We need a remote-controlled tracked robot that washes solar panels, for cleaning contractors who run their own machines and pay for every repair. Their crews work on wet glass sloping up to 15 degrees, in full sun, with hard water that leaves marks if it stands. The robot should wash a strip at least 1 m wide in one pass at about 20 m/min, and run 4 hours on a charge. It has to pass 30 mm joints between panels and clamps standing 8 mm proud, without hard parts touching the glass. It must stop by itself at the edge of the array and have a stop button on board. Radio range is 200 m, and electrics need IP65.

Water comes from a trailer through a hose with a G3/8 male coupling: 15 l/min at 3 bar, never above 6 bar. The dragging hose can pull with 60 N from any side. Two people lift the robot in and out of a van, so keep it under 50 kg, with a handhold on each side good for 300 N. The van rack takes 1.25 m long, 1.35 m wide and 300 mm high. Whatever wears must be adjustable or replaceable on site by one person with ordinary hand tools.

We'd build about 200 a year and sell it as a middle-priced machine: not the cheapest, but no luxury. We're a small machining and sheet-metal shop with a few people at the assembly bench. There's money for one large mould and a few cheap dies, and nothing that only pays off in the thousands.

# The design

**What wet glass asks of the drive**

At the 50 kg limit on 15 degrees, gravity pulls with 50 × 9.81 × sin 15° = 127 N. The hose adds 60 N, so the tracks must pull 187 N. The drive wheel's pitch radius is 20 × 14 / 2π = 44.6 mm, which makes 4.2 N m a side.

Turning on the spot is harder, but grip limits it. If one track carried the whole 490 N at a friction of 0.6, it would need 490 × 0.6 × 0.0446 = 13 N m. I choose 24 V, 150 W brushless gearmotors with 36:1 reducers, rated 14 N m and 28 N m at peak. At 83 rpm they give 83 × 0.28 = 23 m/min. Holding on the slope takes only 4.2 / 36 = 0.12 N m at the motor, so a small spring-applied brake is enough.

**Order of work along the machine**

The brush goes in front, so the tracks run on washed glass. A wiper goes behind, to take off the water and the track marks. A second brush at the rear would need another motor and still leave hard water standing. The brush is 1,100 mm long and the blade 1,156 mm, against 660 mm over the tracks, so both cover the wheel marks.

**Tracks that can't slip, on wheels that follow the glass**

A smooth belt is simpler. Wet, at a friction of 0.2 over half a turn and 530 N of total tension, it passes about 160 N, or 7 N m. That is half of what a turn can need. The track is therefore toothed, with 86 teeth at 14 mm pitch, in EPDM with aramid cords. It takes the one large mould. A ridge in its middle runs in grooves of all the wheels and keeps it on in turns.

Between the end wheels, 462 mm apart, each side has two road wheels on a rocker that swings about 5 degrees. They share the load as the track passes a clamp. Wheels are acetal, turned and milled, because 400 to 800 of a kind don't pay for moulds. O-rings round the bearings keep the seats tight as the plastic grows in the sun.

Each idler stands on a slide behind a die spring. Pressed 12 mm at 44 N/mm, it gives 528 N. After 6 mm more its two seats meet, at 792 N, before the track is slack enough to jump a tooth. A jack screw sets the spring from the side, through the track's loop.

**Keeping track pull off the gearbox**

The track's middle lies 78 mm outside the side plate. Hung on the 14 mm reducer shaft, 530 N there would bend it with 41 N m, or 153 MPa reversing every turn, beside a keyway. A flanged housing with two 6004 bearings takes the pull instead. The outer one sees 530 × 42 / 24 = 930 N from the tension alone, and about 2,000 N at peak torque in reverse, which adds 28 / 0.0446 = 628 N at the wheel. The reducer's shaft plugs into a stainless socket shaft and passes torque only. An aluminium hub carries the key and drives the acetal wheel by a 32 mm hexagon, so the plastic has no keyway to wear.

**A brush that floats and reaches the edge**

A brush fixed to the chassis 269 mm ahead of the front axle would dig 9 mm deeper wherever the next panel rises by 2 degrees. The head therefore hangs on two arms that pivot at the side plates, and can rise 48 mm at the brush. Two M6 screws on polyurethane buffers set how low it rests, 2.4 mm at the brush to a turn, to follow bristle wear.

A motor in line with the brush would stand 209 mm beyond the last bristle and keep the brush away from walls. I put it inside the 70 mm square head beam and join it by an 06B chain with two 14-tooth sprockets. The chain case and its screw then end 66 mm beyond the bristles. At 10 N m peak the chain pulls 10 / 0.0214 = 467 N.

**Water and the dragging hose**

Six nozzles of 2 l/min at 3 bar take 12 l/min. The supply enters a bought stainless swivel on top, so the hose turns freely as the robot does. Its 60 N acts 81 mm above the column's foot: 4.9 N m, or 60 MPa in the column's 9.4 mm neck if the flange helped nothing. A 4 mm plate under the sheet spreads it. Two 10 mm hoses arch forward to the spray bar, with slack for the head's movement.

**Chassis and processes at 200 a year**

Two 6 mm plates of 6061 carry the wheels, head and squeegee, joined by sawn, tapped bars. The tub, cover, hood and boxes are laser-cut and folded 5052. Head beam, squeegee beam, spray bar and handles are sawn from 6063 extrusions, whose dies are cheap. Small covers and caps are printed in PA12. Shafts, pins and bushes are turned, mostly in stainless steel.

For a 300 N lift at mid-span, the handle bar sees 300 × 360 / 4 = 27 N m over about 680 mm³, or 40 MPa.

**Power, stopping and leads**

The 25.2 V, 30 Ah battery holds 756 Wh. At an estimated 170 W that is 4.4 hours. It stays in its tray and charges through a capped socket. The three drivers peak at 48 A together, inside the 60 A battery and 63 A switch.

The stop button cuts the rail that feeds relays and brakes. Four ultrasonic sensors look down 40 mm outside the tracks, 146 mm ahead of the front axle and 279 mm behind the rear one. With an end wheel over a wide gap between arrays, the chassis can tip about the rockers. The controller therefore stops the robot, as at an edge, once a sensor has missed the glass for more than 30 mm of travel, even if a joint crossed at a slant then stops it needlessly. Going forward, that leaves 146 − 30 = 116 mm before the front axle reaches the gap. Drivers and board sit in a welded, gasketed box, and every outside lead ends in a keyed plug, so a crew can change a motor or sensor without opening it.

**Building it and repairing it**

The tub takes its cross members, then the side plates with slides and pivots already fitted, then wheels and motors. The control box is wired and closed on the bench and dropped in. Head and squeegee are built aside, then pinned and bolted on. The tracks go on with the idlers fully forward. Console, battery and cover close the machine.

On site, the blade comes off with ten screws. The ten brush segments slide off their square tube once the roller is out and the loose plug at its idle end is pulled. Tracks come off by backing out the jack screws.

**Check against the brief**

- Washed width: met, 1,100 mm. Speed: met, 23 m/min.
- Slope: torque met. Even at a friction of 0.6 the tracks slip at 13 / 2 = 6.5 N m a side, and the motors are rated 14 N m. Grip to be tested: at a design mass of 37 kg with full hose pull, the rubber needs a friction of at least 0.44, before the drag of brush and blade.
- Size: met, 1,102 × 1,205 × 271 mm in a rack of 1,250 × 1,350 × 300 mm.
- Mass: design figure 37 kg. Adding up the pieces suggests about 42 kg. Both are under 50; to be weighed.
- Handholds: met, 40 MPa in the bar at 300 N, where 6063-T6 yields at about 170 MPa. If all of it hangs on one post, the post's 10 mm flange sees 300 × 15 / 667 = 7 MPa and its M8 bolt 300 × 40 / 34 = 350 N.
- Water: the nozzles take 12 of the 15 l/min at 3 bar, and less by what the hoses lose. The swivel is rated for 10 bar; the other joints are to be tested at 6 bar.
- Hose pull: not shown yet. The column's 60 MPa is well under the 200 MPa or so at which its steel yields, but the nut's preload and fatigue at the neck are still to be worked out. The thin cover around it is to be tested.
- Clamps: to be tested with new tracks, missed with worn ones. The lowest hard part, the drive housing's flange, clears the glass by 11 mm, but an end wheel that sinks 2.2 mm into a joint leaves only 0.8 mm over a clamp. The track's 2.5 mm ribs can wear by more than that, so the flange, side plates and floor studs must sit higher, or the tracks need a wear limit.
- 30 mm joints: met for the wheels; an end wheel could sink 2.2 mm at most. Missed at a slant, where a joint measures over 30 mm along the travel and stops the robot: the controller must allow for the angle. Whether the edge sensors ignore a joint, yet catch a gap only a little wider, is to be tested.
- Edge stop: missed as long as nothing holds a robot that slides. Braking is to be tested downhill on wet glass. If the rubber slips, brakes can't keep the robot on the array, so it must work on a safety rope anchored above it. The squeegee brackets have holes for one, but their strength against the jerk is still to be worked out, and so is a way to keep the rope out of the brush when the robot climbs. The crew also gets a second line to tend. Stop button: met, on the rear console.
- Run time: to be tested, as 170 W is an estimate.
- Radio: the receiver is rated for 200 m, but its antenna sits low behind the cover. To be tested.
- IP65: to be tested on the control box. The tub around it is open and drains.
- Full sun: the heat of battery and drivers under the closed cover is still to be worked out.
- Hard water: whether the blade leaves any standing is to be tested.
- Site repairs: met for blade, brush and chain, with keys, spanners and a screwdriver. Track changes are to be tested, as the guide ridge passes the end wheels with only about 3 mm of the track's length to spare. Missed for bushes and ball bearings on their own: they are pressed in or on, so the crew swaps the whole arm, rocker, wheel, drive housing or brush core. Question to the buyer: will ready-fitted exchange units do, though they cost more than a bare bearing?
- Price and tooling: not costed.

Three weak spots stay open. In reverse the blade folds forward and wipes poorly, so I must ask the buyer whether washing only forward will do. The brush has no brake: how long it runs on after a stop must be measured, and if it can catch a hand, it needs a motor with a brake.

The third is the gravest: on wet glass, nothing holds a robot whose tracks slip.

I haven't put the safety rope into the model that follows, and I won't release the robot without it, nor before the gap stop has passed its test.

design.py (build123d, millimetres) builds the pieces and their assembly, and ends with product, the parts list, where each made piece names the folder of its shop programs. Its other words: bodies: what moves as one, the first standing still; joins: how the copies of a body hold; joints: a tree, each at 0 in the pose drawn; stops: copies that meet at the end of a range; couples: gears, screws, belts and cables; rolls: how it runs on the floor; springs: their two ends; cables: drawn only; order: each copy with the way it comes from, and how far; show: about six seconds of the product at work; along: threaded on before the wire is fixed; bends: pressed aside as the other moves; yearly: how many are made in a year; spec: the ratings, loads, sizes and flows of such a product; drives: what moves each axis. Part 1 of 4:

FILE: design.py
"""Tracked solar panel cleaning robot: x forward, y left, z up from the glass, origin midway between the end wheels."""
import math

from build123d import *


SIDES = (-1, 1)  # right, left
LEAD, RELIEF_W = 0.5, 3  # lead-in chamfer, thread relief
UP, DOWN, FORE, AFT, LEFT, RIGHT = (0, 0, 1), (0, 0, -1), (1, 0, 0), (-1, 0, 0), (0, 1, 0), (0, -1, 0)
G18, G14, G38 = 9.73, 13.16, 16.66  # pipe threads G1/8, G1/4, G3/8
SENSOR_D, SENSOR_L, SENSOR_PORT = 18, 40, (12, 10)  # edge sensors, M18 x 1, with an M12 socket on top
THREAD_PITCH = {3: 0.5, 4: 0.7, 5: 0.8, 6: 1, 8: 1.25, 10: 1.5, 12: 1.75, SENSOR_D: 1, G18: 0.907, G14: 1.337, G38: 1.337}
TAP_DRILL = {4: 3.3, 5: 4.2, 6: 5, 8: 6.8, 10: 8.5, G18: 8.8, G14: 11.8}
CLEAR = {3: 3.4, 4: 4.5, 5: 5.5, 6: 6.6, 8: 8.2, 10: 10.5, 12: 12.5, SENSOR_D: 18.5}
CLINCH_HOLE, STANDOFF_D = 6.4, {3: 4.2, 4: 7.1}
RIVET_NUT = {4: (6, 8, 3), 5: (7, 10, 3.5), 6: (9, 12, 4)}  # hole, length as set, start of the thread
BIG, SMALL = (20, 27, 42, 12), (15, 20.4, 32, 9)  # bearings 6004 and 6002: bore, inner ring, outside, width
BEARING_RIM, SEAL_SINK = 2.5, 0.4  # the seals lie below the face of the outer ring
METAL_FIT, PLASTIC_FIT, SHOULDER, SPACER_PLAY = 0.02, 0.08, 3, 0.3  # bearing seats: interference, shoulder; play of the spacers
SEAT_RING, RING_GROOVE, SEAT_FLOAT = 1, (0.78, 1.5), 0.3  # seats in acetal, which grows in the sun: O-ring cord, its groove, end float

# Tracks and wheels: the track's tapered teeth roll into flared gaps, and bear near their roots on the wheels' rounded tips
PITCH, PITCH_LINE, END_TEETH, ROAD_TEETH, RUN_TEETH = 14, 1.4, 20, 12, 33
END_R, ROAD_R = (teeth * PITCH / math.tau - PITCH_LINE for teeth in (END_TEETH, ROAD_TEETH))
AXLE_X, AXLE_Z = RUN_TEETH * PITCH / 2, 52
TRACK_IN, TRACK_W = 250, 80
TRACK_OUT = TRACK_IN + TRACK_W
TOOTH_R, TOOTH_H, TOOTH_FLANK, RIB_W, RIB_H = 3.4, 5.6, 28, 4, 2.5
GAP_R, GAP_H, GAP_FLARE, TIP_R = 4.3, 6.1, 15, 1.5
RIDGE_W, RIDGE_H, GROOVE_W, GROOVE_H = 12, 7.5, 14, 8.5  # guide ridge
CORD_W, CORD_T = 77, 1.2  # aramid cords on the pitch line
NOSE_W, NOTCH_W = 0.8, 3.4  # between the teeth: the groove of the mould's nose that carries the cords, and a notch that lets the ridge bend
RECESS_R, RECESS_H, RECESS_ARC, RECESS_RIBS, WHEEL_LIP = (24.5, 32), 6, 66, 4, 1
BOGIE_X, BOGIE_Z, BOGIE_SWING, BOGIE_STOP = 28, 68, 5, 26
ROAD_X, ROAD_Z = (BOGIE_X - 3 * PITCH, BOGIE_X + 3 * PITCH), AXLE_Z - END_R + ROAD_R
BOGIE_SPIGOT, BOGIE_FLANGE, BOGIE_JOURNAL, STOP_PIN = (16, 5.5), (32, 3), (20, 28), (8, 9)  # diameter and length
STOP_COLLAR, STOP_FIT = (16, 4.5), 0.04  # the collar between the stop pin's two ends, and their interference in the side plate
BOGIE_BUSH, BOGIE_RING, BOGIE_GROOVE, BOGIE_RING_Z = 25, (17.5, 1.5), 2, (6.5, 27.5)  # greased between two O-rings: bore and cord, groove width, places

# Sprung idlers: each axle stands on a slide, which two flanged bushes guide in slots of the side plate, between acetal liners
FOOT_D, FOOT_H, TENON_D, TENON_L, FOOT_PIN, FOOT_PIN_HOLE, FOOT_PIN_X = 40, 19, 16, 5, (4, 20), 4.2, -16
FOOT_PIN_DEPTH = 12  # to the drill's point: the blind hole's floor and the liner shut the pin in
SLIDE_T, SLIDE_SPAN, SLIDE_H, LINER_T, GUIDE_D, GUIDE_FLANGE = 12, 58, 50, 1.5, 18, (32, 3)
SLIDE_PLAY, SHIM = 0.15, (11, 17, 0.75)  # DIN 988 shims, chosen from 0.1 to 1.5 to suit the measured plate and liners, leave a play of 0.1 to 0.2
TENSION_TRAVEL = (-6, 25)  # aft it takes up a track 12 too long; fully forward, the guide ridge passes over both end wheels at once

# A jack screw in the block's lug presses the green spring against the axle's foot; spanners reach it and its lock nut from the side, through the track's loop
BLOCK_X, BLOCK_H, BLOCK_T, BLOCK_LUG, BLOCK_FILLET, BLOCK_SCREWS = (-176, -113), 40, 6, (14, 33), 2, [(-166, 40), (-138, 40)]
SPRING_D, SPRING_BORE, SPRING_FREE, SPRING_L = 25, 12.5, 51, 39  # ISO 10243, 44 N/mm: set to this length it pushes with 530 N, and a turn of the screw adds 55
SEAT_FLANGE, SEAT_DEPTH, RECOIL = 3, 12, 6  # the two seats meet at 790 N, before the spring is solid or the track slack enough to jump a tooth
JACK_D, JACK_TRAVEL = 8, (TENSION_TRAVEL[0], TENSION_TRAVEL[1] + SPRING_FREE - SPRING_L)

# Track drive
FLANGE, FLANGE_T, PILOT_D, FLANGE_PCD, MOTOR_SHAFT = 60, 12, 50, 70, 14  # 60 mm planetary gearbox flange
HOUSING_D, HOUSING_L, HOUSING_FLANGE, HOUSING_FLANGE_T = 54, 77, 82, 8
SOCKET_D, SOCKET_L, SPACER_L, HOLLOW_D = 26, 30, 12, 58
HUB_Z = SOCKET_L + 2 * BIG[3] + 2 * SPACER_L  # from the side plate to the wheel's hub
CLIP_Z, CLIP_GROOVE = SOCKET_L + 2 * BIG[3] + SPACER_L, (44.5, 1.85)  # DIN 472, 42 mm
MOTOR_KEY, WHEEL_KEY, SPROCKET_KEY = (5, 20), (6, 36), (4, 12)  # DIN 6885: width, length
MOTOR_KEY_Z, WHEEL_KEY_Z = 13, 97
HUB_FLATS, HUB_FLANGE = 32, (44, 8)  # the keyed hub drives the acetal wheel by a hexagon

# Chassis
PLATE_IN, PLATE_T = 206, 6
PLATE_OUT = PLATE_IN + PLATE_T
PLATE_TAIL = [(-320, 139, 3), (-320, 126, 3), (-354, 126, 5), (-354, 72, 10), (-290, 12, 20)]  # x, z, radius
PLATE_NOSE = [(290, 12, 20), (353, 17, 6), (353, 40, 6), (338, 57, 10), (338, 126, 5), (320, 126, 3), (320, 139, 3)]
MOUNT_X, MOUNT_Z, BOSS_D, BOSS_H = (224, 260), 109, 22, 8
END_BEAM_X, END_BEAM_Z, END_BEAM_W, END_BEAM_T, END_BEAM_SCREWS = 299, 121, 30, 10, 9
TIE_ROD, TIE_ROD_D = (68, 104), 14
TUB_T, TUB_Z, FLOOR_X, NOTCH_Z, WALL_Y = 1.5, 16.5, 290, 50, 188
FLOOR_Z, WALL_X = TUB_Z + TUB_T, END_BEAM_X + END_BEAM_W / 2 + TUB_T
FLOOR_BEAM_X, FLOOR_BEAM, TUB_SCREW_Y = (-93, 180), 15, (-150, 0, 150)
DRAINS = [(end * AXLE_X, side * 150) for end in SIDES for side in SIDES] + [(x, side * 190) for x in (-78, 164) for side in SIDES]  # four in the middle bay
GROMMET, REAR_GROMMET, FRONT_GROMMET = (40, 48), (152, 78), (-76, 84)  # bore, which passes every plug, and hole; y and z
PIN_D, PIN_PLAY, PIN_HEAD, PIN_FLATS = 14, 0.08, (22, 4), 19  # pivots of the head
BUSH_D, BUSH_L, BUSH_FLANGE, LINK_T, END_PLAY = 18, 5.5, (24, 2), 12, 0.25
PIN_L, LINK_GAP = LINK_T + 2 * (BUSH_FLANGE[1] + END_PLAY), BUSH_FLANGE[1] + END_PLAY

# Cover and handles
SHEET_T, COVER_R, TOP_Z, SKIRT_Z, APRON_X, APRON_Z = 1.5, 4, 178, 127, 215, 118
COVER_SIDE = [(138, TOP_Z - SHEET_T), (186, 145.5), (PLATE_OUT + 0.3, 141.5), (PLATE_OUT + 0.3, APRON_Z)]  # inside: y, z
COVER_END = [(272, TOP_Z - SHEET_T), (328.5, 141.5), (328.5, SKIRT_Z)]  # inside: x, z
COVER_SCREWS = [(-255, 133), (255, 133)]
PANEL, PANEL_T, PANEL_SCREWS = (542, 274), 1, [(x, y) for x in (42, 192) for y in (-58, 58)]
PANEL_STUDS = [(x, y) for x in (-256, -90) for y in (-122, 122)] + [(256, y) for y in (-122, 122)]  # flush on top
HANDLE_L, HANDLE_W, HANDLE_H, HANDLE_EDGE, HANDLE_ROUND, HANDLE_WALL, HANDLE_CAP = 420, 22, 20, 4, 6, 2, 3
HANDLE_Y, HANDLE_Z = 252, 160
POST_X, POST_W, POST_Z, POST_STEP, POST_T, POST_TAB, POST_FLANGE = 180, 40, 96, 114, 25, 8, 10
POST_BOLT_Z, POST_SCREW_Z, BAR_SCREW_X = 105, (120.5, 132), 13

# Console between cover and squeegee; its controls face up, and the stop button stands above the squeegee's beam
CONSOLE_X, CONSOLE_Y, CONSOLE_T, CONSOLE_Z = (-378, END_BEAM_W / 2 - END_BEAM_X), 130, 3, END_BEAM_Z + END_BEAM_T / 2
CONSOLE_SCREWS, CONTROL_X = [(-291, side * y) for side in SIDES for y in (40, 110)], -355
CONTROLS = {"switch": (-96, 22), "receiver": (-52, 16), "lamp": (-14, 16), "reset": (16, 16), "stop": (60, 22), "charging": (110, 16)}  # y, thread

# Water
COLUMN, COLUMN_D, COLUMN_H, COLUMN_FLAT, OUTLET_Z, HEADING = (188, -115), 22, 56, 8.5, (14, 39), 60
FITTING_L, HOSE_D, HOSE_Y, HOSE_W = 26, 10, (12, 56), 54
SWIVEL_H, INLET_Z, INLET_L = 15, 10.5, 22
COLUMN_PLATE = (100, 42, 4)  # spreads the pull of the hose under the cover

# Electrics
BATTERY_X, BATTERY, STRAP_Y, STRAP_W, PAD, PAD_Y = -180, (150, 230, 110), 30, 25, (144, 56), 84
PAD_T, FOAM_T, FOAM_GAP = 2, 4, 2.5  # closed-cell EPDM foam, free and squeezed
PORT_X, PORT_Z, LOAD_PORT, CHARGE_PORT = -20, 86, 25, 16  # sockets in the battery's right and left side: place, threads
TRAY_H, TRAY_STUDS = 30, [(x, y) for x in (-55, 55) for y in (-90, 90)]
BOX_X, BOX, BOX_RIM = 35, (210, 270, 70), 19
BOX_STUDS = [(x, y) for x in (-85, 88) for y in (-120, 120)]
LID_SCREWS = [(x, y) for x in (-116, 0, 116) for y in (-146, 146)] + [(x, y) for x in (-116, 116) for y in (-58, 58)]
BOARD_X, BOARD, BOARD_T, STANDOFF_H = -8, (106, 210), 1.6, 8
BOARD_HOLES = [(x, y) for x in (-47, 47) for y in (-68, 0, 68)]
DRIVER_X, DRIVER_Y, DRIVER_H, DRIVER_HOLES, DRIVER_PLUG_Y = 82, (-80, 80, 0), 24, [(-27.5, -27), (27.5, 27)], 12
BRAKE_Y, HEADER_X, HEADER_Y, TERMINAL_Y, TERMINAL_X, MOTOR_LEAD = 52, 26, 99, -94, 10, 38
# Every lead ends in a keyed, screw-locked IP67 plug. By thread: pitch, flats of the nut, depth of the socket, height and length of the plug's angled outlet
CONNECTORS = {12: (1, 15, 12, 19, 24), 16: (1, 22, 16, 21, 28), 20: (1, 24, 16, 24, 32), 25: (1.5, 30, 20, 29, 42)}
NECK, NECK_FLAT, COUPLING, PANEL_NUT_T, PANEL_PLAY = 14, 1, 8, 4, 0.3  # a flat on each socket's neck keys it in its hole
# The sockets of the two beams are nutted to plates on the bench, and these are screwed over windows, on rubber gaskets
WINDOW_D, SOCKET_PLATE, SOCKET_SCREW_Y, GASKET_GAP = 26, (36, 58, 2), 21, 1.7
BOX_SOCKETS = {  # thread, wall, x or y along it, z, way of the plug's outlet
    "reset": (12, LEFT, -46, 56, UP), "stop": (12, LEFT, -22, 56, UP), "rear sensors": (12, LEFT, 2, 56, UP),
    "receiver": (12, RIGHT, -10, 56, UP), "lamp": (12, RIGHT, 14, 56, UP), "front sensors": (12, FORE, 36, 56, UP), "supply": (25, RIGHT, -42, 48, AFT),
    **{f"{name} motor": (20, FORE, y, 70, UP) for name, y in zip(("right", "left", "brush"), DRIVER_Y)},
}
# The edge sensors look down 40 outside the tracks: from the head's beam 146 ahead of the front axle, and from brackets behind the squeegee
SENSOR_Y, SENSOR_U, SENSOR_SCREW_Y = TRACK_OUT + 40, -118, 25
SEAT_PLATE, SEAT_BOSS, SEAT_Z, SEAT_HOLE = (36, 68, 4), 30, (-8, 4), 33
SENSOR_X, SENSOR_Z = -510, 50  # further from the blade's root than the blade is long, so the lip can't come under them whichever way it folds
OUTRIGGER_W, OUTRIGGER_Z, OUTRIGGER_SCREWS = 40, (144, 116, 66), [(-12, 134), (12, 134)]  # the brackets: width; top, knee and shelf; y and z of the screws
LEAD_GROMMET, LEAD_GROMMET_Y = (24, 30), SENSOR_Y - 45  # bore, which passes the sensor's plug, and hole

# Brush head, in its own frame: u along the chain case, w square to it, origin on the brush axis
BRUSH_X, BRUSH_R, BRUSH_L, HEAD_TILT, HEAD_LIFT, HEAD_DROP = 500, 72, 1100, 13, 10, 4
HEAD = Location((BRUSH_X, 0, BRUSH_R), (0, HEAD_TILT, 0))
HEAD_Y, SEGMENTS, TUFT_ROWS, TUFTS, SLEEVE_R = 578, 10, 12, 40, 28
CHAIN_PITCH, SPROCKET_TEETH, SPROCKET_L, TOOTH_T, SPROCKET_BORE, ROLLER_D = 9.525, 14, 18, 5.3, 12, 6.35  # 06B-1
MOTOR_U, SPROCKET_R = -12 * CHAIN_PITCH, CHAIN_PITCH / 2 / math.sin(math.pi / SPROCKET_TEETH)
SPROCKET_Y, CHAIN_TAKE_UP = HEAD_Y + PLATE_T + 2, (-2, 0.5)  # the motor slides in slots
BEAM, BEAM_WALL, BEAM_ROUND, BEAM_CORNER, PORT = 70, 1.6, 26, 4, 28.5
PORTS = [(-PORT, -PORT), (PORT, -PORT), (PORT, PORT)]
ARM_Y, ARM_SCREW_U, ARM_LOW, ARM_TOP, ARM_FOOT = PLATE_IN - LINK_GAP - LINK_T / 2, 17, 90, 123, 18
ARM_HEEL, ARM_RAMP = 13, (5, 11)  # the foot's depth over the buffer; where it deepens, from the beam's back
DEPTH_X, DEPTH_Z, DEPTH_THREAD, DEPTH_BUFFER = 340, 97, 15, (14, 15, 6)  # depth screws, ahead of the cover; their buffer: diameter, height, thread
DEPTH_L, DEPTH_SLOT = 70, (1.5, 2)  # the depth screws' length; width and depth of their slot
REST_X, REST_Z, REST, REST_SCREW_X = 334, 25.5, (30, 15), 8  # the blocks on which the buffers land
LEAD_U, BRUSH_SOCKET_Y, SENSOR_SOCKET_Y, PLUG_TURN = -105, -135, -26, {"brush": 142, "head": -90}  # sockets on top of the beam
TAIL_PORT, TAIL_U, TAIL_PLUG_L, LOOP_Y = 16, 14, 46, 30  # the motor's own socket: thread, offset, length of its plug; where the service loop turns
DRAIN = (20, 556)  # u, y of the beam's drains
BRUSH_PCD, BRUSH_PILOT, CUP_D, CUP_L, CUP_HOLE = 45, 32, 58, 12, 24
CORE, CORE_WALL, PLUG_L, PLUG_FLANGE, CROSS_PIN, CROSS_PIN_Z = 30, 2, 36, (56, 4), 6, 18
PLUG_Y, CORE_L = BRUSH_L / 2 + FOAM_GAP, BRUSH_L + 4  # foam rings take up the lengths of segments, tube and beam
CASE_H, CASE_WALL, CASE_DRAFT, CASE_LAP, CASE_PLAY, CASE_SINK, CUFF_L = 35, 2.2, 9, 5, 0.5, 2.6, 50
HOOD = [(MOTOR_U + BEAM / 2, 5), (MOTOR_U + BEAM / 2, 70), (-54, 97), (19, 97), (19, 76), (9, 76)]  # outside: u, w
HOOD_SCREW_Y, HOOD_SCREW_W = (-550, -330, -110, 110, 330, 550), 18
NOZZLE_Y, NOZZLE_W = [216 * (k - 2.5) for k in range(6)], 86.5
SPRAY_BAR, SPRAY_L = 16, 1124
SPRAY_U = HOOD[3][0] - SHEET_T - SPRAY_BAR / 2

# Squeegee
WIPER_X, WIPER_Z, WIPER, WIPER_WALL, WIPER_L, FIN = -385, 74, (32, 74), 1.5, 1152, (5, 16)
WIPER_SCREW_Y, WIPER_SCREW_Z, WIPER_SWING = [124 * (k - 4.5) for k in range(10)], 67, (-2.4, 4.8)
BLADE_T, BLADE_R, BLADE_ANGLE, STRIP, STRIP_Z, SQUEEZE = 4, 40, 50, (4, 40), 60, 0.3
BRACKET_T, BRACKET_R, BRACKET_Y, BRACKET_Z, BRACKET_SCREWS = 4, 5, 246, (86, 142), [(232, 96), (232, 132)]
WIPER_CLAMP, WIPER_LOCK, ROPE_HOLES = (-328, 104), (-343, 118), [(-363, 108), (-363, 124)]
NUT_BAR, WIPER_SOCKET, WIPER_DRAIN_Y = (56, 16, 12), (165, 124), 545  # takes both bolts under the cover; y and z of the sensors' socket; drains


# ---------------------------------------------------------------- sketches and features
def facing(point, normal):
    """A place on a face: z points out of the material."""
    return Location(Plane(point, z_dir=normal))


def polar(radius, angle, centre=(0, 0)):
    return centre[0] + radius * math.cos(math.radians(angle)), centre[1] + radius * math.sin(math.radians(angle))


def outline(*corners, plane=Plane.XY):
    """A polygon; a third number rounds that corner."""
    with BuildSketch(plane) as sketch:
        Polygon(*[corner[:2] for corner in corners], align=None)
        for x, y, radius in (corner for corner in corners if len(corner) > 2):
            fillet(sketch.vertices().sort_by_distance((x, y, 0))[0], radius)
    return sketch.sketch


def half_section(outside, inside=(), start=0, lead=LEAD):
    """A turned piece from rows of (diameter, up to z), its outer corners chamfered."""
    def stairs(rows):
        return [(d / 2, z) for (d, top), (_, foot) in zip(rows, [(0, start), *rows]) for z in (foot, top)]

    corners = [Vector(*p) for p in stairs(outside) + stairs(inside or [(0, outside[-1][1])])[::-1]]
    points = []
    for a, b, c in zip(corners[-1:] + corners, corners, corners[1:] + corners[:1]):
        cut = min(lead, 0.4 * (a - b).length, 0.4 * (c - b).length) if b.X and (b - a).cross(c - b).Z > 0 else 0
        points += [b + (a - b).normalized() * cut, b + (c - b).normalized() * cut] if cut else [b]
    return outline(*[(p.X, p.Y) for p in points], plane=Plane.XZ)


def holes(places, d, depth):
    with Locations(*places):
        Cylinder(d / 2, depth, align=(Align.CENTER, Align.CENTER, Align.MAX), mode=Mode.SUBTRACT)


def tapped(places, d, depth):
    """Blind threads, drilled three pitches deeper."""
    holes(places, d, depth)
    holes(places, TAP_DRILL[d], depth + math.ceil(3 * THREAD_PITCH[d]))


def keyed_hole(place, d, t):
    """For a socket's neck and its flat, through a wall that lies on that place."""
    r = (d + PANEL_PLAY) / 2
    with BuildSketch(Plane(place)) as sketch:
        Circle(r)
        with Locations((r, 0)):
            Rectangle(2 * NECK_FLAT, d, mode=Mode.SUBTRACT)
    extrude(sketch.sketch, t, mode=Mode.SUBTRACT)


def seat(point, d, t):
    """A bore through a plate that lies on z = 0, with a lead-in at each end."""
    r = d / 2
    wall = outline((0, 0), (r + LEAD, 0), (r, LEAD), (r, t - LEAD), (r + LEAD, t), (0, t), plane=Plane((*point, 0), FORE, RIGHT))
    revolve(wall, Axis((*point, 0), UP), mode=Mode.SUBTRACT)


def on_top(points, z):
    return [(x, y, z) for x, y in points]


def rod(d, length, z=0, mode=Mode.ADD):
    with Locations((0, 0, z)):
        Cylinder(d / 2, length, align=(Align.CENTER, Align.CENTER, Align.MIN), mode=mode)


def block(xs, ys, zs, mode=Mode.ADD):
    with Locations((min(xs), min(ys), min(zs))):
        Box(*(abs(b - a) for a, b in (xs, ys, zs)), align=Align.MIN, mode=mode)


def hexagon(flats, height, z=0, mode=Mode.ADD):
    with BuildSketch(Plane.XY.offset(z)) as sketch:
        RegularPolygon(flats / 2, 6, major_radius=False)
    extrude(sketch.sketch, height, mode=mode)


def key_sketch(key, radius, z):
    """A parallel key's shape along z, on a plane at that radius on +x."""
    with BuildSketch(Plane((radius, 0, z), x_dir=UP, z_dir=FORE)) as sketch:
        SlotOverall(key[1], key[0])
    return sketch.sketch


def key_floor(key, shaft):
    return shaft / 2 - key[0] / 2 - 0.5


def keyway(key, shaft, z):
    extrude(key_sketch(key, key_floor(key, shaft), z), shaft, mode=Mode.SUBTRACT)


def slot(point, travel, width):
    """A slot in which a pin at point travels along x between these ends."""
    with BuildSketch() as sketch, Locations((point[0] + sum(travel) / 2, point[1])):
        SlotCenterToCenter(travel[1] - travel[0], width)
    return sketch.sketch


def arc_slot(centre, point, angles, pin, width, plane=Plane.XY):
    """A slot in which a pin at point meets the ends after turning by these angles about centre."""
    radius, middle = math.dist(centre, point), math.degrees(math.atan2(point[1] - centre[1], point[0] - centre[0]))
    spare = math.degrees((width - pin) / 2 / radius)
    first, last = middle + angles[0] + spare, middle + angles[1] - spare
    with BuildSketch(plane) as sketch:
        SlotArc(Edge.make_three_point_arc(*(polar(radius, a, centre) for a in (first, (first + last) / 2, last))), width)
    return sketch.sketch


def rim(origin, outward, normal=UP):
    """The edge of a sheet: x along it, y outward, z through the thickness."""
    return Plane(origin, x_dir=Vector(outward).cross(Vector(normal)), z_dir=normal)


def fold(edge, angle, span, t=SHEET_T, radius=None):
    """A bend from that edge, upward if the angle is positive; gives the edge where it ends."""
    radius = radius or t
    axis = Axis(edge.from_local_coords((0, 0, radius + t if angle > 0 else -radius)), edge.x_dir * math.copysign(1, angle))
    cut = outline((span[0], 0), (span[1], 0), (span[1], t), (span[0], t), plane=Plane(edge.origin, edge.x_dir, -edge.y_dir))
    revolve(cut, axis, abs(angle))
    return Plane(axis.position + (edge.origin - axis.position).rotate(Axis((0, 0, 0), axis.direction), abs(angle)), edge.x_dir, edge.z_dir.rotate(Axis((0, 0, 0), axis.direction), abs(angle)))


def leg(edge, *rows, t=SHEET_T):
    """A flat from that edge, through rows of (half width, distance); gives its far edge."""
    extrude(outline(*rows, *[(-row[0], *row[1:]) for row in rows[::-1]], plane=edge), t, dir=edge.z_dir)
    return Plane(edge.from_local_coords((0, rows[-1][1], 0)), edge.x_dir, edge.z_dir)


def corners_of(line, t=SHEET_T, radius=None):
    """Turn and set-back at each corner of a sheet's lower face; the inner radius is one thickness, if none is given."""
    radius = radius or t
    ways = [math.degrees(math.atan2(b[1] - a[1], b[0] - a[0])) for a, b in zip(line, line[1:])]
    turns = [(b - a + 180) % 360 - 180 for a, b in zip(ways, ways[1:])]
    return [(turn, (radius + t if turn > 0 else radius) * math.tan(math.radians(abs(turn) / 2))) for turn in turns]


def along(line, at):
    """Second coordinate of a line of points where its first is at."""
    (a, u), (b, v) = next((p, q) for p, q in zip(line, line[1:]) if min(p[0], q[0]) - 1e-6 <= at <= max(p[0], q[0]) + 1e-6)
    return u + (v - u) * (at - a) / (b - a)


def head_point(u, w, y=0):
    return tuple((HEAD * Location((u, y, w))).position)


# ---------------------------------------------------------------- chassis
FLANGE_HOLES = [polar(FLANGE_PCD / 2, a) for a in (45, 135, 225, 315)]
END_BEAM_HOLES = [(end * END_BEAM_X + dx, END_BEAM_Z) for end in SIDES for dx in (-END_BEAM_SCREWS, END_BEAM_SCREWS)]
CROSS_HOLES = [*[(x, FLOOR_Z + FLOOR_BEAM / 2) for x in FLOOR_BEAM_X], TIE_ROD]
MOUNT_HOLES = [(end * x, MOUNT_Z) for end in SIDES for x in MOUNT_X]
BOGIE_STOP_HOLE = (BOGIE_X, BOGIE_Z - BOGIE_STOP)
REST_HOLES = [(REST_X + end * REST_SCREW_X, REST_Z) for end in SIDES]
GUIDE_X = (-AXLE_X, -AXLE_X - SLIDE_SPAN)


def side_plate_blank():
    with BuildPart() as plate:
        extrude(outline(*PLATE_NOSE, *PLATE_TAIL), PLATE_T)
        seat((AXLE_X, AXLE_Z), PILOT_D, PLATE_T)
        for points, d in (
            ([(AXLE_X + x, AXLE_Z + z) for x, z in FLANGE_HOLES] + END_BEAM_HOLES + [WIPER_LOCK], CLEAR[5]),
            (CROSS_HOLES + REST_HOLES, CLEAR[6]),
            (MOUNT_HOLES + [WIPER_CLAMP] + [(end * POST_X, POST_BOLT_Z) for end in SIDES], CLEAR[8]),
            ([(BOGIE_X, BOGIE_Z)], BOGIE_SPIGOT[0]),
            ([BOGIE_STOP_HOLE], STOP_PIN[0]),
            (COVER_SCREWS, 4),
            ([(end * POST_X, z) for end in SIDES for z in POST_SCREW_Z], 5),
            (BLOCK_SCREWS, 6),
        ):
            holes(on_top(points, PLATE_T), d, PLATE_T)
    return plate.part


def guide_slots():
    return [slot((x, AXLE_Z), TENSION_TRAVEL, GUIDE_D) for x in GUIDE_X]


def make_side_plate():
    with BuildPart() as plate:
        add(side_plate_blank())
        for guide in guide_slots():
            extrude(guide, PLATE_T, mode=Mode.SUBTRACT)
    return plate.part


def make_end_beam():
    """x points outward; the rear one carries the console."""
    with BuildPart() as beam:
        Box(END_BEAM_W, 2 * PLATE_IN, END_BEAM_T)
        tapped([facing((dx, side * PLATE_IN, 0), (0, side, 0)) for side in SIDES for dx in (-END_BEAM_SCREWS, END_BEAM_SCREWS)], 5, 12)
        tapped([facing((END_BEAM_W / 2, y, 0), FORE) for y in TUB_SCREW_Y], 5, 12)
        holes([(-x - END_BEAM_X, y, END_BEAM_T / 2) for x, y in CONSOLE_SCREWS], 5, END_BEAM_T)
    return beam.part


def make_floor_beam():
    with BuildPart() as beam:
        Box(FLOOR_BEAM, 2 * PLATE_IN, FLOOR_BEAM)
        tapped([facing((0, side * PLATE_IN, 0), (0, side, 0)) for side in SIDES], 6, 12)
        holes([(0, y, FLOOR_BEAM / 2) for y in TUB_SCREW_Y], 5, FLOOR_BEAM)
    return beam.part


def make_tie_rod():
    with BuildPart() as tie:
        Cylinder(TIE_ROD_D / 2, 2 * PLATE_IN)
        tapped([facing((0, 0, side * PLATE_IN), (0, 0, side)) for side in SIDES], 6, 12)
    return tie.part


WALL_GROMMETS = [((-WALL_X, side * REAR_GROMMET[0], REAR_GROMMET[1]), AFT) for side in SIDES] + [((WALL_X, *FRONT_GROMMET), FORE)]


def make_tub():
    # Floor, slanted ends, and end walls that leave a slot for the arms
    half, knee = PLATE_IN - 0.5, TUB_Z + WALL_X - FLOOR_X
    line = [(0, TUB_Z), (FLOOR_X, TUB_Z), (WALL_X, knee), (WALL_X, CONSOLE_Z - 0.5)]
    (rise, a), (stand, b) = corners_of(line, TUB_T)
    notch, top = NOTCH_Z - knee - b, line[-1][1] - knee - b
    with BuildPart() as tub:
        block((a - FLOOR_X, FLOOR_X - a), (-half, half), (TUB_Z, FLOOR_Z))
        for end in SIDES:
            edge = fold(rim((end * (FLOOR_X - a), 0, TUB_Z), (end, 0, 0)), rise, (-half, half), TUB_T)
            edge = leg(edge, (half, 0), (half, math.dist(*line[1:3]) - a - b), t=TUB_T)
            leg(fold(edge, stand, (-half, half), TUB_T), (half, 0), (half, notch), (WALL_Y, notch, 3), (WALL_Y, top, 3), t=TUB_T)
            holes([facing((end * WALL_X, y, END_BEAM_Z), (end, 0, 0)) for y in TUB_SCREW_Y], CLEAR[5], TUB_T)
        holes([(x, y, FLOOR_Z) for x in FLOOR_BEAM_X for y in TUB_SCREW_Y], CLEAR[5], TUB_T)
        holes([(BATTERY_X + x, y, FLOOR_Z) for x, y in TRAY_STUDS] + [(BOX_X + x, y, FLOOR_Z) for x, y in BOX_STUDS], CLEAR[4], TUB_T)
        holes(on_top(DRAINS, FLOOR_Z), 8, TUB_T)
        holes([facing(*grommet) for grommet in WALL_GROMMETS], GROMMET[1], TUB_T)
    return tub.part


def make_console():
    (x0, x1), y = CONSOLE_X, CONSOLE_Y
    with BuildPart() as console:
        extrude(outline((x0, -y, 8), (x1, -y, 3), (x1, y, 3), (x0, y, 8)), CONSOLE_T)
        holes(on_top(CONSOLE_SCREWS, CONSOLE_T), CLEAR[5], CONSOLE_T)
        for name, (y, d) in CONTROLS.items():
            if name == "charging":
                keyed_hole(Location((CONTROL_X, y, 0)), d, CONSOLE_T)
            else:
                holes([(CONTROL_X, y, CONSOLE_T)], d + PANEL_PLAY, CONSOLE_T)
    return console.part


def make_cover():
    # Folded from one blank; the four corner seams are welded shut and dressed flush, and their beads aren't drawn
    seam, under = 0.25, TOP_Z - SHEET_T
    sides, ends = [(0, under), *COVER_SIDE], [(0, under), *COVER_END]
    (slope, a), (ledge, b), (skirt, c) = corners_of(sides, radius=COVER_R)
    (nose, d), (apron, e) = corners_of(ends, radius=COVER_R)
    top_x, top_y, corner_x, corner_y = ends[1][0], sides[1][0], ends[2][0] - seam, sides[3][0] - seam
    crease_x = along([(z, x) for x, z in ends[1:3]], sides[2][1]) - seam
    facet, shelf, face = math.dist(*sides[1:3]), math.dist(*sides[2:4]), math.dist(*ends[1:3])
    crease = math.dist(ends[1], (crease_x + seam, sides[2][1]))
    relief = 0.5  # from here on the facets meet along the hips
    hip_x, hip_y = top_x + (crease_x - top_x) * (a + relief) / facet - seam, top_y + (sides[2][0] - top_y) * (d + relief) / crease - seam
    with BuildPart() as cover:
        block((d - top_x, top_x - d), (a - top_y, top_y - a), (under, TOP_Z))
        for side in SIDES:
            edge = fold(rim((0, side * (top_y - a), under), (0, side, 0)), slope, (d - top_x, top_x - d), radius=COVER_R)
            edge = leg(edge, (top_x - d, 0), (hip_x, relief), (crease_x - b, facet - a - b))
            edge = leg(fold(edge, ledge, (b - crease_x, crease_x - b), radius=COVER_R), (crease_x - b, 0), (corner_x - c, shelf - b - c))
            short, long = sides[3][1] - c - SKIRT_Z, sides[3][1] - c - APRON_Z
            leg(fold(edge, skirt, (c - corner_x, corner_x - c), radius=COVER_R), (corner_x - c, 0), (corner_x - c, short), (APRON_X + 16, short, 10), (APRON_X, long, 10))
            for end in SIDES:  # clear of the handle posts
                block((end * (POST_X - POST_W / 2 - 1), end * (POST_X + POST_W / 2 + 1)), (side * (PLATE_OUT - 4), side * (PLATE_OUT + 4)), (APRON_Z, HANDLE_Z), Mode.SUBTRACT)
            holes([facing((x, side * (PLATE_OUT + 3), z), (0, side, 0)) for x, z in COVER_SCREWS], CLEAR[4], 4)
        for end in SIDES:
            edge = fold(rim((end * (top_x - d), 0, under), (end, 0, 0)), nose, (a - top_y, top_y - a), radius=COVER_R)
            edge = leg(edge, (top_y - a, 0), (hip_y, relief), (sides[2][0] - 3 * seam, crease - d), (corner_y - 4, face - d - e))
            edge = fold(edge, apron, (4 - corner_y, corner_y - 4), radius=COVER_R)
            leg(edge, (corner_y - 4, 0), (corner_y, 1), (corner_y, ends[2][1] - e - SKIRT_Z))
        block((CONTROL_X, -END_BEAM_X), (-CONSOLE_Y - 2, CONSOLE_Y + 2), (CONSOLE_Z, CONSOLE_Z + CONSOLE_T + 1), Mode.SUBTRACT)
        holes(on_top(PANEL_STUDS, TOP_Z), CLEAR[4], SHEET_T)
        holes(on_top(PANEL_SCREWS, TOP_Z), CLINCH_HOLE, SHEET_T)
        holes(on_top([COLUMN], TOP_Z), CLEAR[12], SHEET_T)
    return cover.part


def make_top_panel():
    """It lies on the closed top of the cover."""
    with BuildPart() as panel:
        with BuildSketch():
            RectangleRounded(*PANEL, 3)
        extrude(amount=PANEL_T)
        holes(on_top(PANEL_SCREWS, PANEL_T), CLEAR[5], PANEL_T)
        holes(on_top(PANEL_STUDS, PANEL_T), 4, PANEL_T)
        holes(on_top([COLUMN], PANEL_T), CLEAR[12], PANEL_T)
    return panel.part


BAR_L, BAR_HOLES = HANDLE_L - 2 * HANDLE_CAP, [end * POST_X + dx for end in SIDES for dx in (-BAR_SCREW_X, BAR_SCREW_X)]


def handle_outline(inset=0):
    """Bevelled on top and round below, where the fingers bear."""
    half, top, edge, radius = HANDLE_W / 2 - inset, HANDLE_H - inset, HANDLE_EDGE - inset / 2, HANDLE_ROUND - inset
    return outline((-half, inset, radius), (half, inset, radius), (half, top - edge, 1), (half - edge, top, 1), (edge - half, top, 1), (-half, top - edge, 1))


def handle_section():
    with BuildSketch() as section:
        add(handle_outline())
        add(handle_outline(HANDLE_WALL), mode=Mode.SUBTRACT)
    return section.sketch


def make_handle_bar():
    """y is up, z runs forward."""
    with BuildPart() as bar:
        extrude(handle_section(), BAR_L / 2, both=True)
        holes([facing((0, 0, z), RIGHT) for z in BAR_HOLES], RIVET_NUT[5][0], HANDLE_WALL + 1)
    return bar.part


def make_handle_cap():
    """The spigot leaves a gap for elastic adhesive."""
    with BuildPart() as cap:
        extrude(handle_outline(), HANDLE_CAP)
        extrude(handle_outline(HANDLE_WALL + 0.4), -8)
        chamfer(cap.edges().group_by(Axis.Z)[-1], 0.8)
        chamfer(cap.edges().group_by(Axis.Z)[0], LEAD)
    return cap.part


def post_section():
    """x stands out from the side plate, y is height above the glass."""
    reach, under, shoulder = HANDLE_Y + HANDLE_W / 2 - PLATE_OUT, HANDLE_Z - POST_FLANGE, PLATE_TAIL[0][1]
    return outline((0, POST_Z, 1), (POST_TAB, POST_Z, 2), (POST_TAB, POST_STEP, 1), (POST_T, POST_STEP, 2), (POST_T, under, 5), (reach, under, 2), (reach, HANDLE_Z, 1),
                   (reach - HANDLE_W, HANDLE_Z, 5), (0, shoulder, 3))


def make_handle_post():
    with BuildPart() as post:
        extrude(post_section(), POST_W / 2, both=True)
        holes([facing((POST_TAB, POST_BOLT_Z, 0), FORE)], CLEAR[8], POST_TAB)
        holes([facing((POST_T, y, 0), FORE) for y in POST_SCREW_Z], CLEAR[5], POST_T)
        holes([facing((HANDLE_Y - PLATE_OUT, HANDLE_Z, z), LEFT) for z in (-BAR_SCREW_X, BAR_SCREW_X)], CLEAR[5], POST_FLANGE)
    return post.part


def turned(outside, inside=(), start=0, lead=LEAD):
    with BuildPart() as piece:
        revolve(half_section(outside, inside, start, lead), Axis.Z)
    return piece.part


def make_bolt_boss():
    return turned([(BOSS_D, BOSS_H)], [(CLEAR[8], BOSS_H)])


def make_pivot_pin():
    top = PIN_L + PIN_HEAD[1]
    with BuildPart() as pin:
        revolve(half_section([(PIN_D - PIN_PLAY, PIN_L), (PIN_HEAD[0], top)]), Axis.Z)
        holes([(0, 0, top)], 8, top)
        for side in SIDES:
            block((-PIN_HEAD[0], PIN_HEAD[0]), (side * PIN_FLATS / 2, side * PIN_HEAD[0]), (PIN_L, top), Mode.SUBTRACT)
    return pin.part


def make_pivot_bush():
    return turned([(BUSH_FLANGE[0], 0), (BUSH_D + 0.04, BUSH_L)], [(PIN_D, BUSH_L)], start=-BUSH_FLANGE[1], lead=0.3)


# ---------------------------------------------------------------- running gear
def track_places(step, radius):
    """Places round the track, a step of the pitch line apart; x points outward."""
    places = []
    for k in range(round((RUN_TEETH + END_TEETH / 2) * PITCH / step)):
        run = k * step - AXLE_X
        bend = min(max(run, 0), END_TEETH * PITCH / 2)
        angle = bend / (END_TEETH * PITCH) * 360 - 90
        x, y = polar(radius, angle, (AXLE_X - abs(run - bend), 0))
        places.append(Location((x, y), angle))
    return places + [Rot(0, 0, 180) * place for place in places]


def toothed_loop(step, radius, flank, tip=None):
    """A loop round both end wheels with a rib at each step. flank: height and half width of its foot and its crest; tip: the height of a round crest."""
    (_, half), crest = flank
    foot, edges = math.sqrt(radius**2 - half**2) - radius, []
    at = lambda place, x, y: (place * Location((x, y))).position
    places = track_places(step / 2, radius)
    for here, between, after in zip(places[::2], places[1::2], places[2::2] + places[:1]):
        first, last = (0 if abs(abs(place.position.Y) - radius) < 1e-6 else foot for place in (here, after))
        root, next_root = ((x, half + (crest[1] - half) * x / crest[0]) for x in (first, last))
        a, b, c, d = (at(here, x, side * y) for (x, y), side in ((root, -1), (crest, -1), (crest, 1), (root, 1)))
        edges += [Edge.make_line(a, b), Edge.make_three_point_arc(b, at(here, tip, 0), c) if tip else Edge.make_line(b, c), Edge.make_line(c, d)]
        e = at(after, next_root[0], -next_root[1])
        edges.append(Edge.make_three_point_arc(d, between.position, e) if first or last else Edge.make_line(d, e))
    return Wire(edges)


def make_track_cord():
    with BuildPart() as cord:
        with BuildSketch(Plane.XY.offset(-CORD_W / 2)):
            SlotCenterToCenter(2 * AXLE_X, 2 * (END_R + PITCH_LINE) + CORD_T)
            SlotCenterToCenter(2 * AXLE_X, 2 * (END_R + PITCH_LINE) - CORD_T, mode=Mode.SUBTRACT)
        extrude(amount=CORD_W)
    return cord.part


def track_body():
    x, y = polar(TOOTH_R, 90 + TOOTH_FLANK, (TOOTH_R - TOOTH_H, 0))
    teeth = toothed_loop(PITCH, END_R, [(0, y - x * math.tan(math.radians(TOOTH_FLANK))), (x, y)], -TOOTH_H)
    band = Face(toothed_loop(PITCH / 2, AXLE_Z - RIB_H, [(0, RIB_W / 2), (RIB_H, RIB_W / 2)]), [teeth])
    lands = track_places(PITCH / 2, END_R)[1::2]
    with BuildPart() as track:
        extrude(Location((0, 0, -TRACK_W / 2)) * band, TRACK_W, dir=UP)
        with BuildSketch(Plane.XY.offset(-RIDGE_W / 2)):
            SlotCenterToCenter(2 * AXLE_X, 2 * END_R + 2)
            SlotCenterToCenter(2 * AXLE_X, 2 * (END_R - RIDGE_H), mode=Mode.SUBTRACT)
        extrude(amount=RIDGE_W)
        with BuildSketch(), Locations(*lands):
            Polygon((-RIDGE_H - 1, -NOTCH_W / 2), (-1, -NOSE_W / 2), (-1, NOSE_W / 2), (-RIDGE_H - 1, NOTCH_W / 2), align=None)
        extrude(amount=RIDGE_W / 2, both=True, mode=Mode.SUBTRACT)
        with BuildSketch():
            with Locations(*lands):
                Rectangle(2 * PITCH_LINE, NOSE_W)
            SlotCenterToCenter(2 * AXLE_X, 2 * (END_R + PITCH_LINE) - CORD_T, mode=Mode.INTERSECT)
        extrude(amount=TRACK_W / 2, both=True, mode=Mode.SUBTRACT)
    return track.part


def make_track():
    with BuildPart() as track:
        add(track_body())
        add(make_track_cord(), mode=Mode.SUBTRACT)
    return track.part


RING_W = (TRACK_W - GROOVE_W) / 2


def wheel_rows(radius):
    return [(2 * radius, RING_W), (2 * (radius - GROOVE_H), RING_W + GROOVE_W), (2 * radius, TRACK_W)]


def seat_rows(bearing):
    depth = WHEEL_LIP + bearing[3]
    return [(bearing[2] - PLASTIC_FIT, depth), (bearing[2] - 2 * SHOULDER, TRACK_W - depth - SEAT_FLOAT), (bearing[2] - PLASTIC_FIT, TRACK_W)]


def ring_grooves(bearing):
    """Diameter, and distance from each face of the wheel to the groove's middle."""
    return bearing[2] + 2 * RING_GROOVE[0], WHEEL_LIP + bearing[3] / 2


DRIVE_WHEEL_BORE = [(HOLLOW_D, PLATE_OUT + HUB_Z + HUB_FLANGE[1] - TRACK_IN), (HUB_FLATS - 0.5, TRACK_W - WHEEL_LIP), (BIG[2], TRACK_W)]


def recesses():
    """A ring in the outer face of an end wheel, parted by ribs."""
    width, arc = RECESS_R[1] - RECESS_R[0], (-RECESS_ARC / 2, RECESS_ARC / 2)
    return [arc_slot((0, 0), polar(sum(RECESS_R) / 2, 360 * (k + 0.5) / RECESS_RIBS), arc, width, width, Plane.XY.offset(TRACK_W)) for k in range(RECESS_RIBS)]


def wheel_outline(radius, teeth, first):
    """Round-bottomed gaps with flared flanks, and a radius on each tip."""
    root = (radius - GAP_H + GAP_R, 0)
    foot = polar(GAP_R, 90 + GAP_FLARE, root)
    mouth = polar(GAP_H, GAP_FLARE, foot)
    with BuildSketch() as sketch:
        Circle(radius)
        with PolarLocations(0, teeth, first):
            Polygon(foot, (foot[0], -foot[1]), (mouth[0], -mouth[1]), mouth, align=None, mode=Mode.SUBTRACT)
        with PolarLocations(root[0], teeth, first):
            Circle(GAP_R, mode=Mode.SUBTRACT)
        flanks = sketch.edges().filter_by(GeomType.LINE)
        fillet([flank.vertices().sort_by_distance((0, 0, 0))[-1] for flank in flanks], TIP_R)
    return sketch.sketch


def wheel(radius, teeth, first, bearing=None, recess=False):
    """On two of these bearings, or bored for the drive's hub."""
    with BuildPart() as piece:
        revolve(half_section(wheel_rows(radius), seat_rows(bearing) if bearing else DRIVE_WHEEL_BORE), Axis.Z)
        extrude(wheel_outline(radius, teeth, first), TRACK_W, mode=Mode.INTERSECT)
        for pocket in recesses() if recess else ():
            extrude(pocket, RECESS_H, dir=DOWN, mode=Mode.SUBTRACT)
        if bearing:
            d, depth = ring_grooves(bearing)
            for z in (depth, TRACK_W - depth):
                rod(d, RING_GROOVE[1], z - RING_GROOVE[1] / 2, Mode.SUBTRACT)
    return piece.part


def drive_wheel_blank():
    return wheel(END_R, END_TEETH, 180 / END_TEETH, recess=True)


def make_drive_wheel():
    with BuildPart() as piece:
        add(drive_wheel_blank())
        hexagon(HUB_FLATS, TRACK_W, mode=Mode.SUBTRACT)
    return piece.part


HUB_L = TRACK_OUT - WHEEL_LIP - PLATE_OUT - HUB_Z


def make_drive_hub():
    """The end bolt clamps it against the spacer; the wheel is pressed on, between its flange and the washer."""
    with BuildPart() as hub:
        hexagon(HUB_FLATS + PLASTIC_FIT, HUB_L)
        chamfer(hub.edges().group_by(Axis.Z)[-1], LEAD)
        rod(HUB_FLANGE[0] + 2, HUB_FLANGE[1])
        revolve(half_section([HUB_FLANGE, (HUB_FLATS + 4, HUB_L)], [(BIG[0], HUB_L)]), Axis.Z, mode=Mode.INTERSECT)
        block((0, WHEEL_KEYWAY), (-WHEEL_KEY[0] / 2, WHEEL_KEY[0] / 2), (0, HUB_L), Mode.SUBTRACT)
    return hub.part


def make_idler_wheel():
    return wheel(END_R, END_TEETH, 180 / END_TEETH, BIG, recess=True)


def make_road_wheel():
    return wheel(ROAD_R, ROAD_TEETH, 0, SMALL)


def make_drive_housing():
    with BuildPart() as housing:
        outside = [(PILOT_D - 0.03, 0), (HOUSING_FLANGE, HOUSING_FLANGE_T), (HOUSING_D, HOUSING_L)]
        revolve(half_section(outside, [(BIG[2] - 2 * SHOULDER, SOCKET_L), (BIG[2] - METAL_FIT, HOUSING_L)], start=-2.5), Axis.Z)
        rod(*CLIP_GROOVE, CLIP_Z, Mode.SUBTRACT)
        holes(on_top(FLANGE_HOLES, HOUSING_FLANGE_T), CLEAR[5], HOUSING_FLANGE_T)
    return housing.part


AXLE_END = TRACK_OUT - WHEEL_LIP - 0.5  # short of the washer, so that the end bolt clamps
END_THREAD, ROAD_END_THREAD = (8, 17), (6, 13)  # size, depth
SOCKET_DEPTH, SOCKET_KEYWAY, WHEEL_KEYWAY = SOCKET_L - 3, MOTOR_SHAFT / 2 + 2.3, BIG[0] / 2 + 2.8  # keyways: from the axis
SOCKET_RELIEF = (20, 4, SOCKET_DEPTH - 4.5)  # the slotting tool runs out into this groove near the socket's floor: diameter, width, from

def make_drive_shaft():
    top = AXLE_END - PLATE_OUT
    with BuildPart() as shaft:
        revolve(half_section([(SOCKET_D, SOCKET_L), (BIG[0], top)], [(MOTOR_SHAFT, SOCKET_DEPTH), (0, top)]), Axis.Z)
        rod(*SOCKET_RELIEF, Mode.SUBTRACT)
        block((0, SOCKET_KEYWAY), (-MOTOR_KEY[0] / 2, MOTOR_KEY[0] / 2), (0, SOCKET_RELIEF[2]), Mode.SUBTRACT)
        keyway(WHEEL_KEY, BIG[0], WHEEL_KEY_Z)
        tapped([(0, 0, top)], *END_THREAD)
    return shaft.part


def make_drive_spacer():
    # The outer one is set in sealant, so that no water passes under the shaft seal
    return turned([(25, SPACER_L)], [(BIG[0] + 0.1, SPACER_L)], lead=0.3)


def wheel_spacer(bearing, d):
    length = TRACK_W - 2 * (WHEEL_LIP + bearing[3])
    return turned([(d, length)], [(bearing[0] + SPACER_PLAY, length)], lead=0.3)


def make_idler_spacer():
    return wheel_spacer(BIG, 25)


def make_road_spacer():
    return wheel_spacer(SMALL, 19)


SLIDE_Y, GUIDE_L = PLATE_OUT + LINER_T, PLATE_T + 2 * LINER_T + SLIDE_PLAY
FOOT_Y, FOOT_THREAD, TENON_SEAT = SLIDE_Y + SLIDE_T, (10, 24), TENON_L + 0.5
STUD_THREAD, TAP_LEAD = 9, 2  # the spring seat's stud is run in until it locks in the tap's lead
JACK_Y, LUG_X = FOOT_Y + FOOT_H / 2, BLOCK_X[1] - BLOCK_LUG[0]


def make_idler_axle():
    top = AXLE_END - FOOT_Y
    with BuildPart() as axle:
        revolve(half_section([(TENON_D - 0.1, 0), (FOOT_D, FOOT_H), (26, TRACK_IN + WHEEL_LIP - FOOT_Y), (BIG[0], top)], start=-TENON_L), Axis.Z)
        tapped([(0, 0, top)], *END_THREAD)
        tapped([facing((0, 0, -TENON_L), DOWN)], *FOOT_THREAD)
        tapped([facing((FOOT_D / 2, 0, JACK_Y - FOOT_Y), FORE)], JACK_D, STUD_THREAD)
        holes([facing((FOOT_PIN_X, 0, 0), DOWN)], FOOT_PIN_HOLE, FOOT_PIN_DEPTH)
    return axle.part


def slide_blank(t):
    """Origin on the idler's axis."""
    nose, tail = FOOT_D / 2, GUIDE_FLANGE[0] / 2
    with BuildPart() as blank:
        extrude(outline((nose, -SLIDE_H / 2, 6), (nose, SLIDE_H / 2, 6), (-SLIDE_SPAN - tail, tail, 14), (-SLIDE_SPAN - tail, -tail, 14)), t)
    return blank.part


def make_idler_slide():
    with BuildPart() as slide:
        add(slide_blank(SLIDE_T))
        with Locations((0, 0, SLIDE_T)):
            CounterBoreHole(CLEAR[10] / 2, TENON_D / 2, TENON_SEAT)
        holes([(-SLIDE_SPAN, 0, SLIDE_T)], 10, SLIDE_T)
        holes([(FOOT_PIN_X, 0, SLIDE_T)], FOOT_PIN[0], SLIDE_T)
    return slide.part


def make_slide_liner():
    with BuildPart() as liner:
        add(slide_blank(LINER_T))
        holes([(x, 0, LINER_T) for x in (0, -SLIDE_SPAN)], GUIDE_D + 0.2, LINER_T)
    return liner.part


def make_slide_bush():
    """Its screw clamps it and its shims to the slide, and it leaves plate and liners free."""
    length = GUIDE_L - SHIM[2]
    return turned([(GUIDE_FLANGE[0], 0), (GUIDE_D - 0.1, length)], [(CLEAR[10], length)], start=-GUIDE_FLANGE[1], lead=0.3)


def make_tension_block():
    """A foot with a lug, symmetric about the jack screw, so that it fits either side; z stands out from the side plate."""
    (x0, x1), top = BLOCK_X, BLOCK_LUG[1]
    with BuildPart() as stop:
        extrude(outline((x0, 0), (x1, 0), (x1, top), (LUG_X, top), (LUG_X, BLOCK_T, BLOCK_FILLET), (x0, BLOCK_T), plane=Plane.XZ), BLOCK_H / 2, both=True)
        rear, *_, front = stop.edges().filter_by(Axis.Z).group_by(Axis.X)
        fillet(rear + front, 3)
        holes([(x, side * (AXLE_Z - z), BLOCK_T) for x, z in BLOCK_SCREWS for side in SIDES], CLEAR[6], BLOCK_T)
        holes([facing((x1, 0, JACK_Y - PLATE_OUT), FORE)], JACK_D, BLOCK_LUG[0])
    return stop.part


def make_spring_seat():
    """z = 0 under the spring; the jack screw, or the stud in the axle's foot, bears on the floor of its hole."""
    top = (SPRING_L - RECOIL) / 2
    return turned([(SPRING_D - 1, 0), (SPRING_BORE - 0.5, top)], [(CLEAR[JACK_D], SEAT_DEPTH - SEAT_FLANGE), (0, top)], start=-SEAT_FLANGE)


ROCKER_Y, BOGIE_END = PLATE_OUT + BOGIE_FLANGE[1] + LINK_GAP, BOGIE_FLANGE[1] + BOGIE_JOURNAL[1]
STOP_HOLE = round(STOP_PIN[0] + 2 * BOGIE_STOP * math.radians(BOGIE_SWING), 1)
SPIGOT_THREAD, JOURNAL_THREAD = (10, 18), (8, 13)  # size, depth
ROAD_THREAD, ROAD_RELIEF, ROAD_COLLAR, ROAD_FLATS = (10, 14), 7.8, 20, (17, 6, 18)  # size and length; diameters; width, from, to
COLLAR_Y = ROCKER_Y + LINK_T + 2  # a washer bridges the thread's relief


def make_bogie_pin():
    """Its spigot stands in the side plate, and the screw draws its flange against it."""
    journal = BOGIE_JOURNAL[0] - PIN_PLAY
    grooves = [row for z in BOGIE_RING_Z for row in ((journal, z - BOGIE_GROOVE / 2), (BOGIE_RING[0], z + BOGIE_GROOVE / 2))]
    with BuildPart() as pin:
        revolve(half_section([(BOGIE_SPIGOT[0] - 0.04, 0), BOGIE_FLANGE, *grooves, (journal, BOGIE_END)], start=-BOGIE_SPIGOT[1], lead=0.3), Axis.Z)
        tapped([(0, 0, BOGIE_END)], *JOURNAL_THREAD)
        tapped([facing((0, 0, -BOGIE_SPIGOT[1]), DOWN)], *SPIGOT_THREAD)
    return pin.part


def make_bogie_bush():
    top = BOGIE_JOURNAL[1] - LINK_GAP - END_PLAY
    return turned([(BOGIE_FLANGE[0], 0), (BOGIE_BUSH + 0.05, LINK_T), (BOGIE_BUSH - 1.6, top)], [(BOGIE_JOURNAL[0], top)], start=-BUSH_FLANGE[1])


def make_bogie_stop():
    """Either end is pressed into the side plate; the collar lies between plate and rocker, so the pin can't work out."""
    d, end = STOP_PIN[0] + STOP_FIT, STOP_PIN[1]
    return turned([(d, 0), STOP_COLLAR, (d, STOP_COLLAR[1] + end)], start=-end)


def make_rocker():
    """Origin on the pivot."""
    axles = [(x - BOGIE_X, ROAD_Z - BOGIE_Z) for x in ROAD_X]
    with BuildPart() as rocker:
        x, z = axles[1][0] + 13, axles[1][1]
        extrude(outline((-x, z - 12, 11), (x, z - 12, 11), (x, z + 7, 11), (12, 21, 18), (-12, 21, 18), (-x, z + 7, 11)), LINK_T)
        seat((0, 0), BOGIE_BUSH, LINK_T)
        holes([(0, -BOGIE_STOP, LINK_T)], STOP_HOLE, LINK_T)
        holes(on_top(axles, LINK_T), ROAD_THREAD[0], LINK_T)
    return rocker.part


def make_road_axle():
    collar, top = (y - COLLAR_Y for y in (TRACK_IN + WHEEL_LIP, AXLE_END))
    with BuildPart() as axle:
        revolve(half_section([(ROAD_THREAD[0], -RELIEF_W), (ROAD_RELIEF, 0), (ROAD_COLLAR, collar), (SMALL[0], top)], start=-ROAD_THREAD[1]), Axis.Z)
        for side in SIDES:
            block((-ROAD_COLLAR, ROAD_COLLAR), (side * ROAD_FLATS[0] / 2, side * ROAD_COLLAR), ROAD_FLATS[1:], Mode.SUBTRACT)
        tapped([(0, 0, top)], *ROAD_END_THREAD)
    return axle.part


# ---------------------------------------------------------------- battery tray and control box
def pan(size, height, flange=0):
    """Floor and four walls of a folded box that stands on z = 0; the outward flanges of the side walls fill the corners."""
    bend = 2 * SHEET_T
    x, y = size[0] / 2 - bend, size[1] / 2 - bend
    block((-x, x), (-y, y), (0, SHEET_T))
    for side in SIDES:
        for edge, half, ear in ((rim((side * x, 0, 0), (side, 0, 0)), y, 0), (rim((0, side * y, 0), (0, side, 0)), x, flange)):
            wall, wide = height - bend - (bend if flange else 0), half + SHEET_T - 0.1
            edge = leg(fold(edge, 90, (-half, half)), (half, 0), (wide, SHEET_T), (wide, wall))
            if flange:
                edge, out = fold(edge, -90, (-wide, wide)), flange - SHEET_T
                rows = [(wide, 0), (wide, 0.2), (half + bend + ear, 0.2), (half + bend + ear, out, 3)] if ear else [(wide, 0), (half + bend + SHEET_T, 1), (half + bend + SHEET_T, out)]
                leg(edge, *rows)


def make_battery_tray():
    size = [length + 2 * SHEET_T + 2 for length in BATTERY[:2]]
    with BuildPart() as tray:
        pan(size, TRAY_H)
        for end in SIDES:  # the strap passes under the battery
            block((end * (size[0] / 2 - 8), end * size[0]), (STRAP_Y - STRAP_W / 2 - 1, STRAP_Y + STRAP_W / 2 + 1), (0, 8), Mode.SUBTRACT)
        holes(on_top(TRAY_STUDS, SHEET_T), 4, SHEET_T)
    return tray.part


def make_battery_pad():
    with BuildPart() as pad:
        with BuildSketch():
            RectangleRounded(*PAD, 5)
        extrude(amount=PAD_T)
    return pad.part


DRIVER_STUDS = [(DRIVER_X + x, y + dy) for y in DRIVER_Y for x, dy in DRIVER_HOLES]


def box_socket(name):
    """On the inner face of the box's wall; z points outward, and x the way of the plug's outlet."""
    _, wall, at, z, way = BOX_SOCKETS[name]
    point = (BOX_X + BOX[0] / 2 - SHEET_T, at, z) if wall == FORE else (at, wall[1] * (BOX[1] / 2 - SHEET_T), z)
    return Location(Plane(point, way, wall))


def make_control_box():
    # Its corner seams and their reliefs are welded tight; the beads aren't drawn
    with BuildPart() as box:
        pan(BOX[:2], BOX[2], BOX_RIM)
        holes(on_top(LID_SCREWS, BOX[2]), STANDOFF_D[4], SHEET_T)
        holes(on_top(BOX_STUDS + [(x - BOX_X, y) for x, y in DRIVER_STUDS], SHEET_T), 4, SHEET_T)
        holes([(BOARD_X + x - BOX_X, y, SHEET_T) for x, y in BOARD_HOLES], STANDOFF_D[3], SHEET_T)
        for name, (d, *_) in BOX_SOCKETS.items():
            keyed_hole(Location((-BOX_X, 0, -FLOOR_Z)) * box_socket(name), d, SHEET_T)
    return box.part


LID = [length + 2 * BOX_RIM for length in BOX[:2]]


def make_box_lid():
    with BuildPart() as lid:
        with BuildSketch():
            RectangleRounded(*LID, 3)
        extrude(amount=SHEET_T)
        holes(on_top(LID_SCREWS, SHEET_T), CLEAR[4], SHEET_T)
    return lid.part
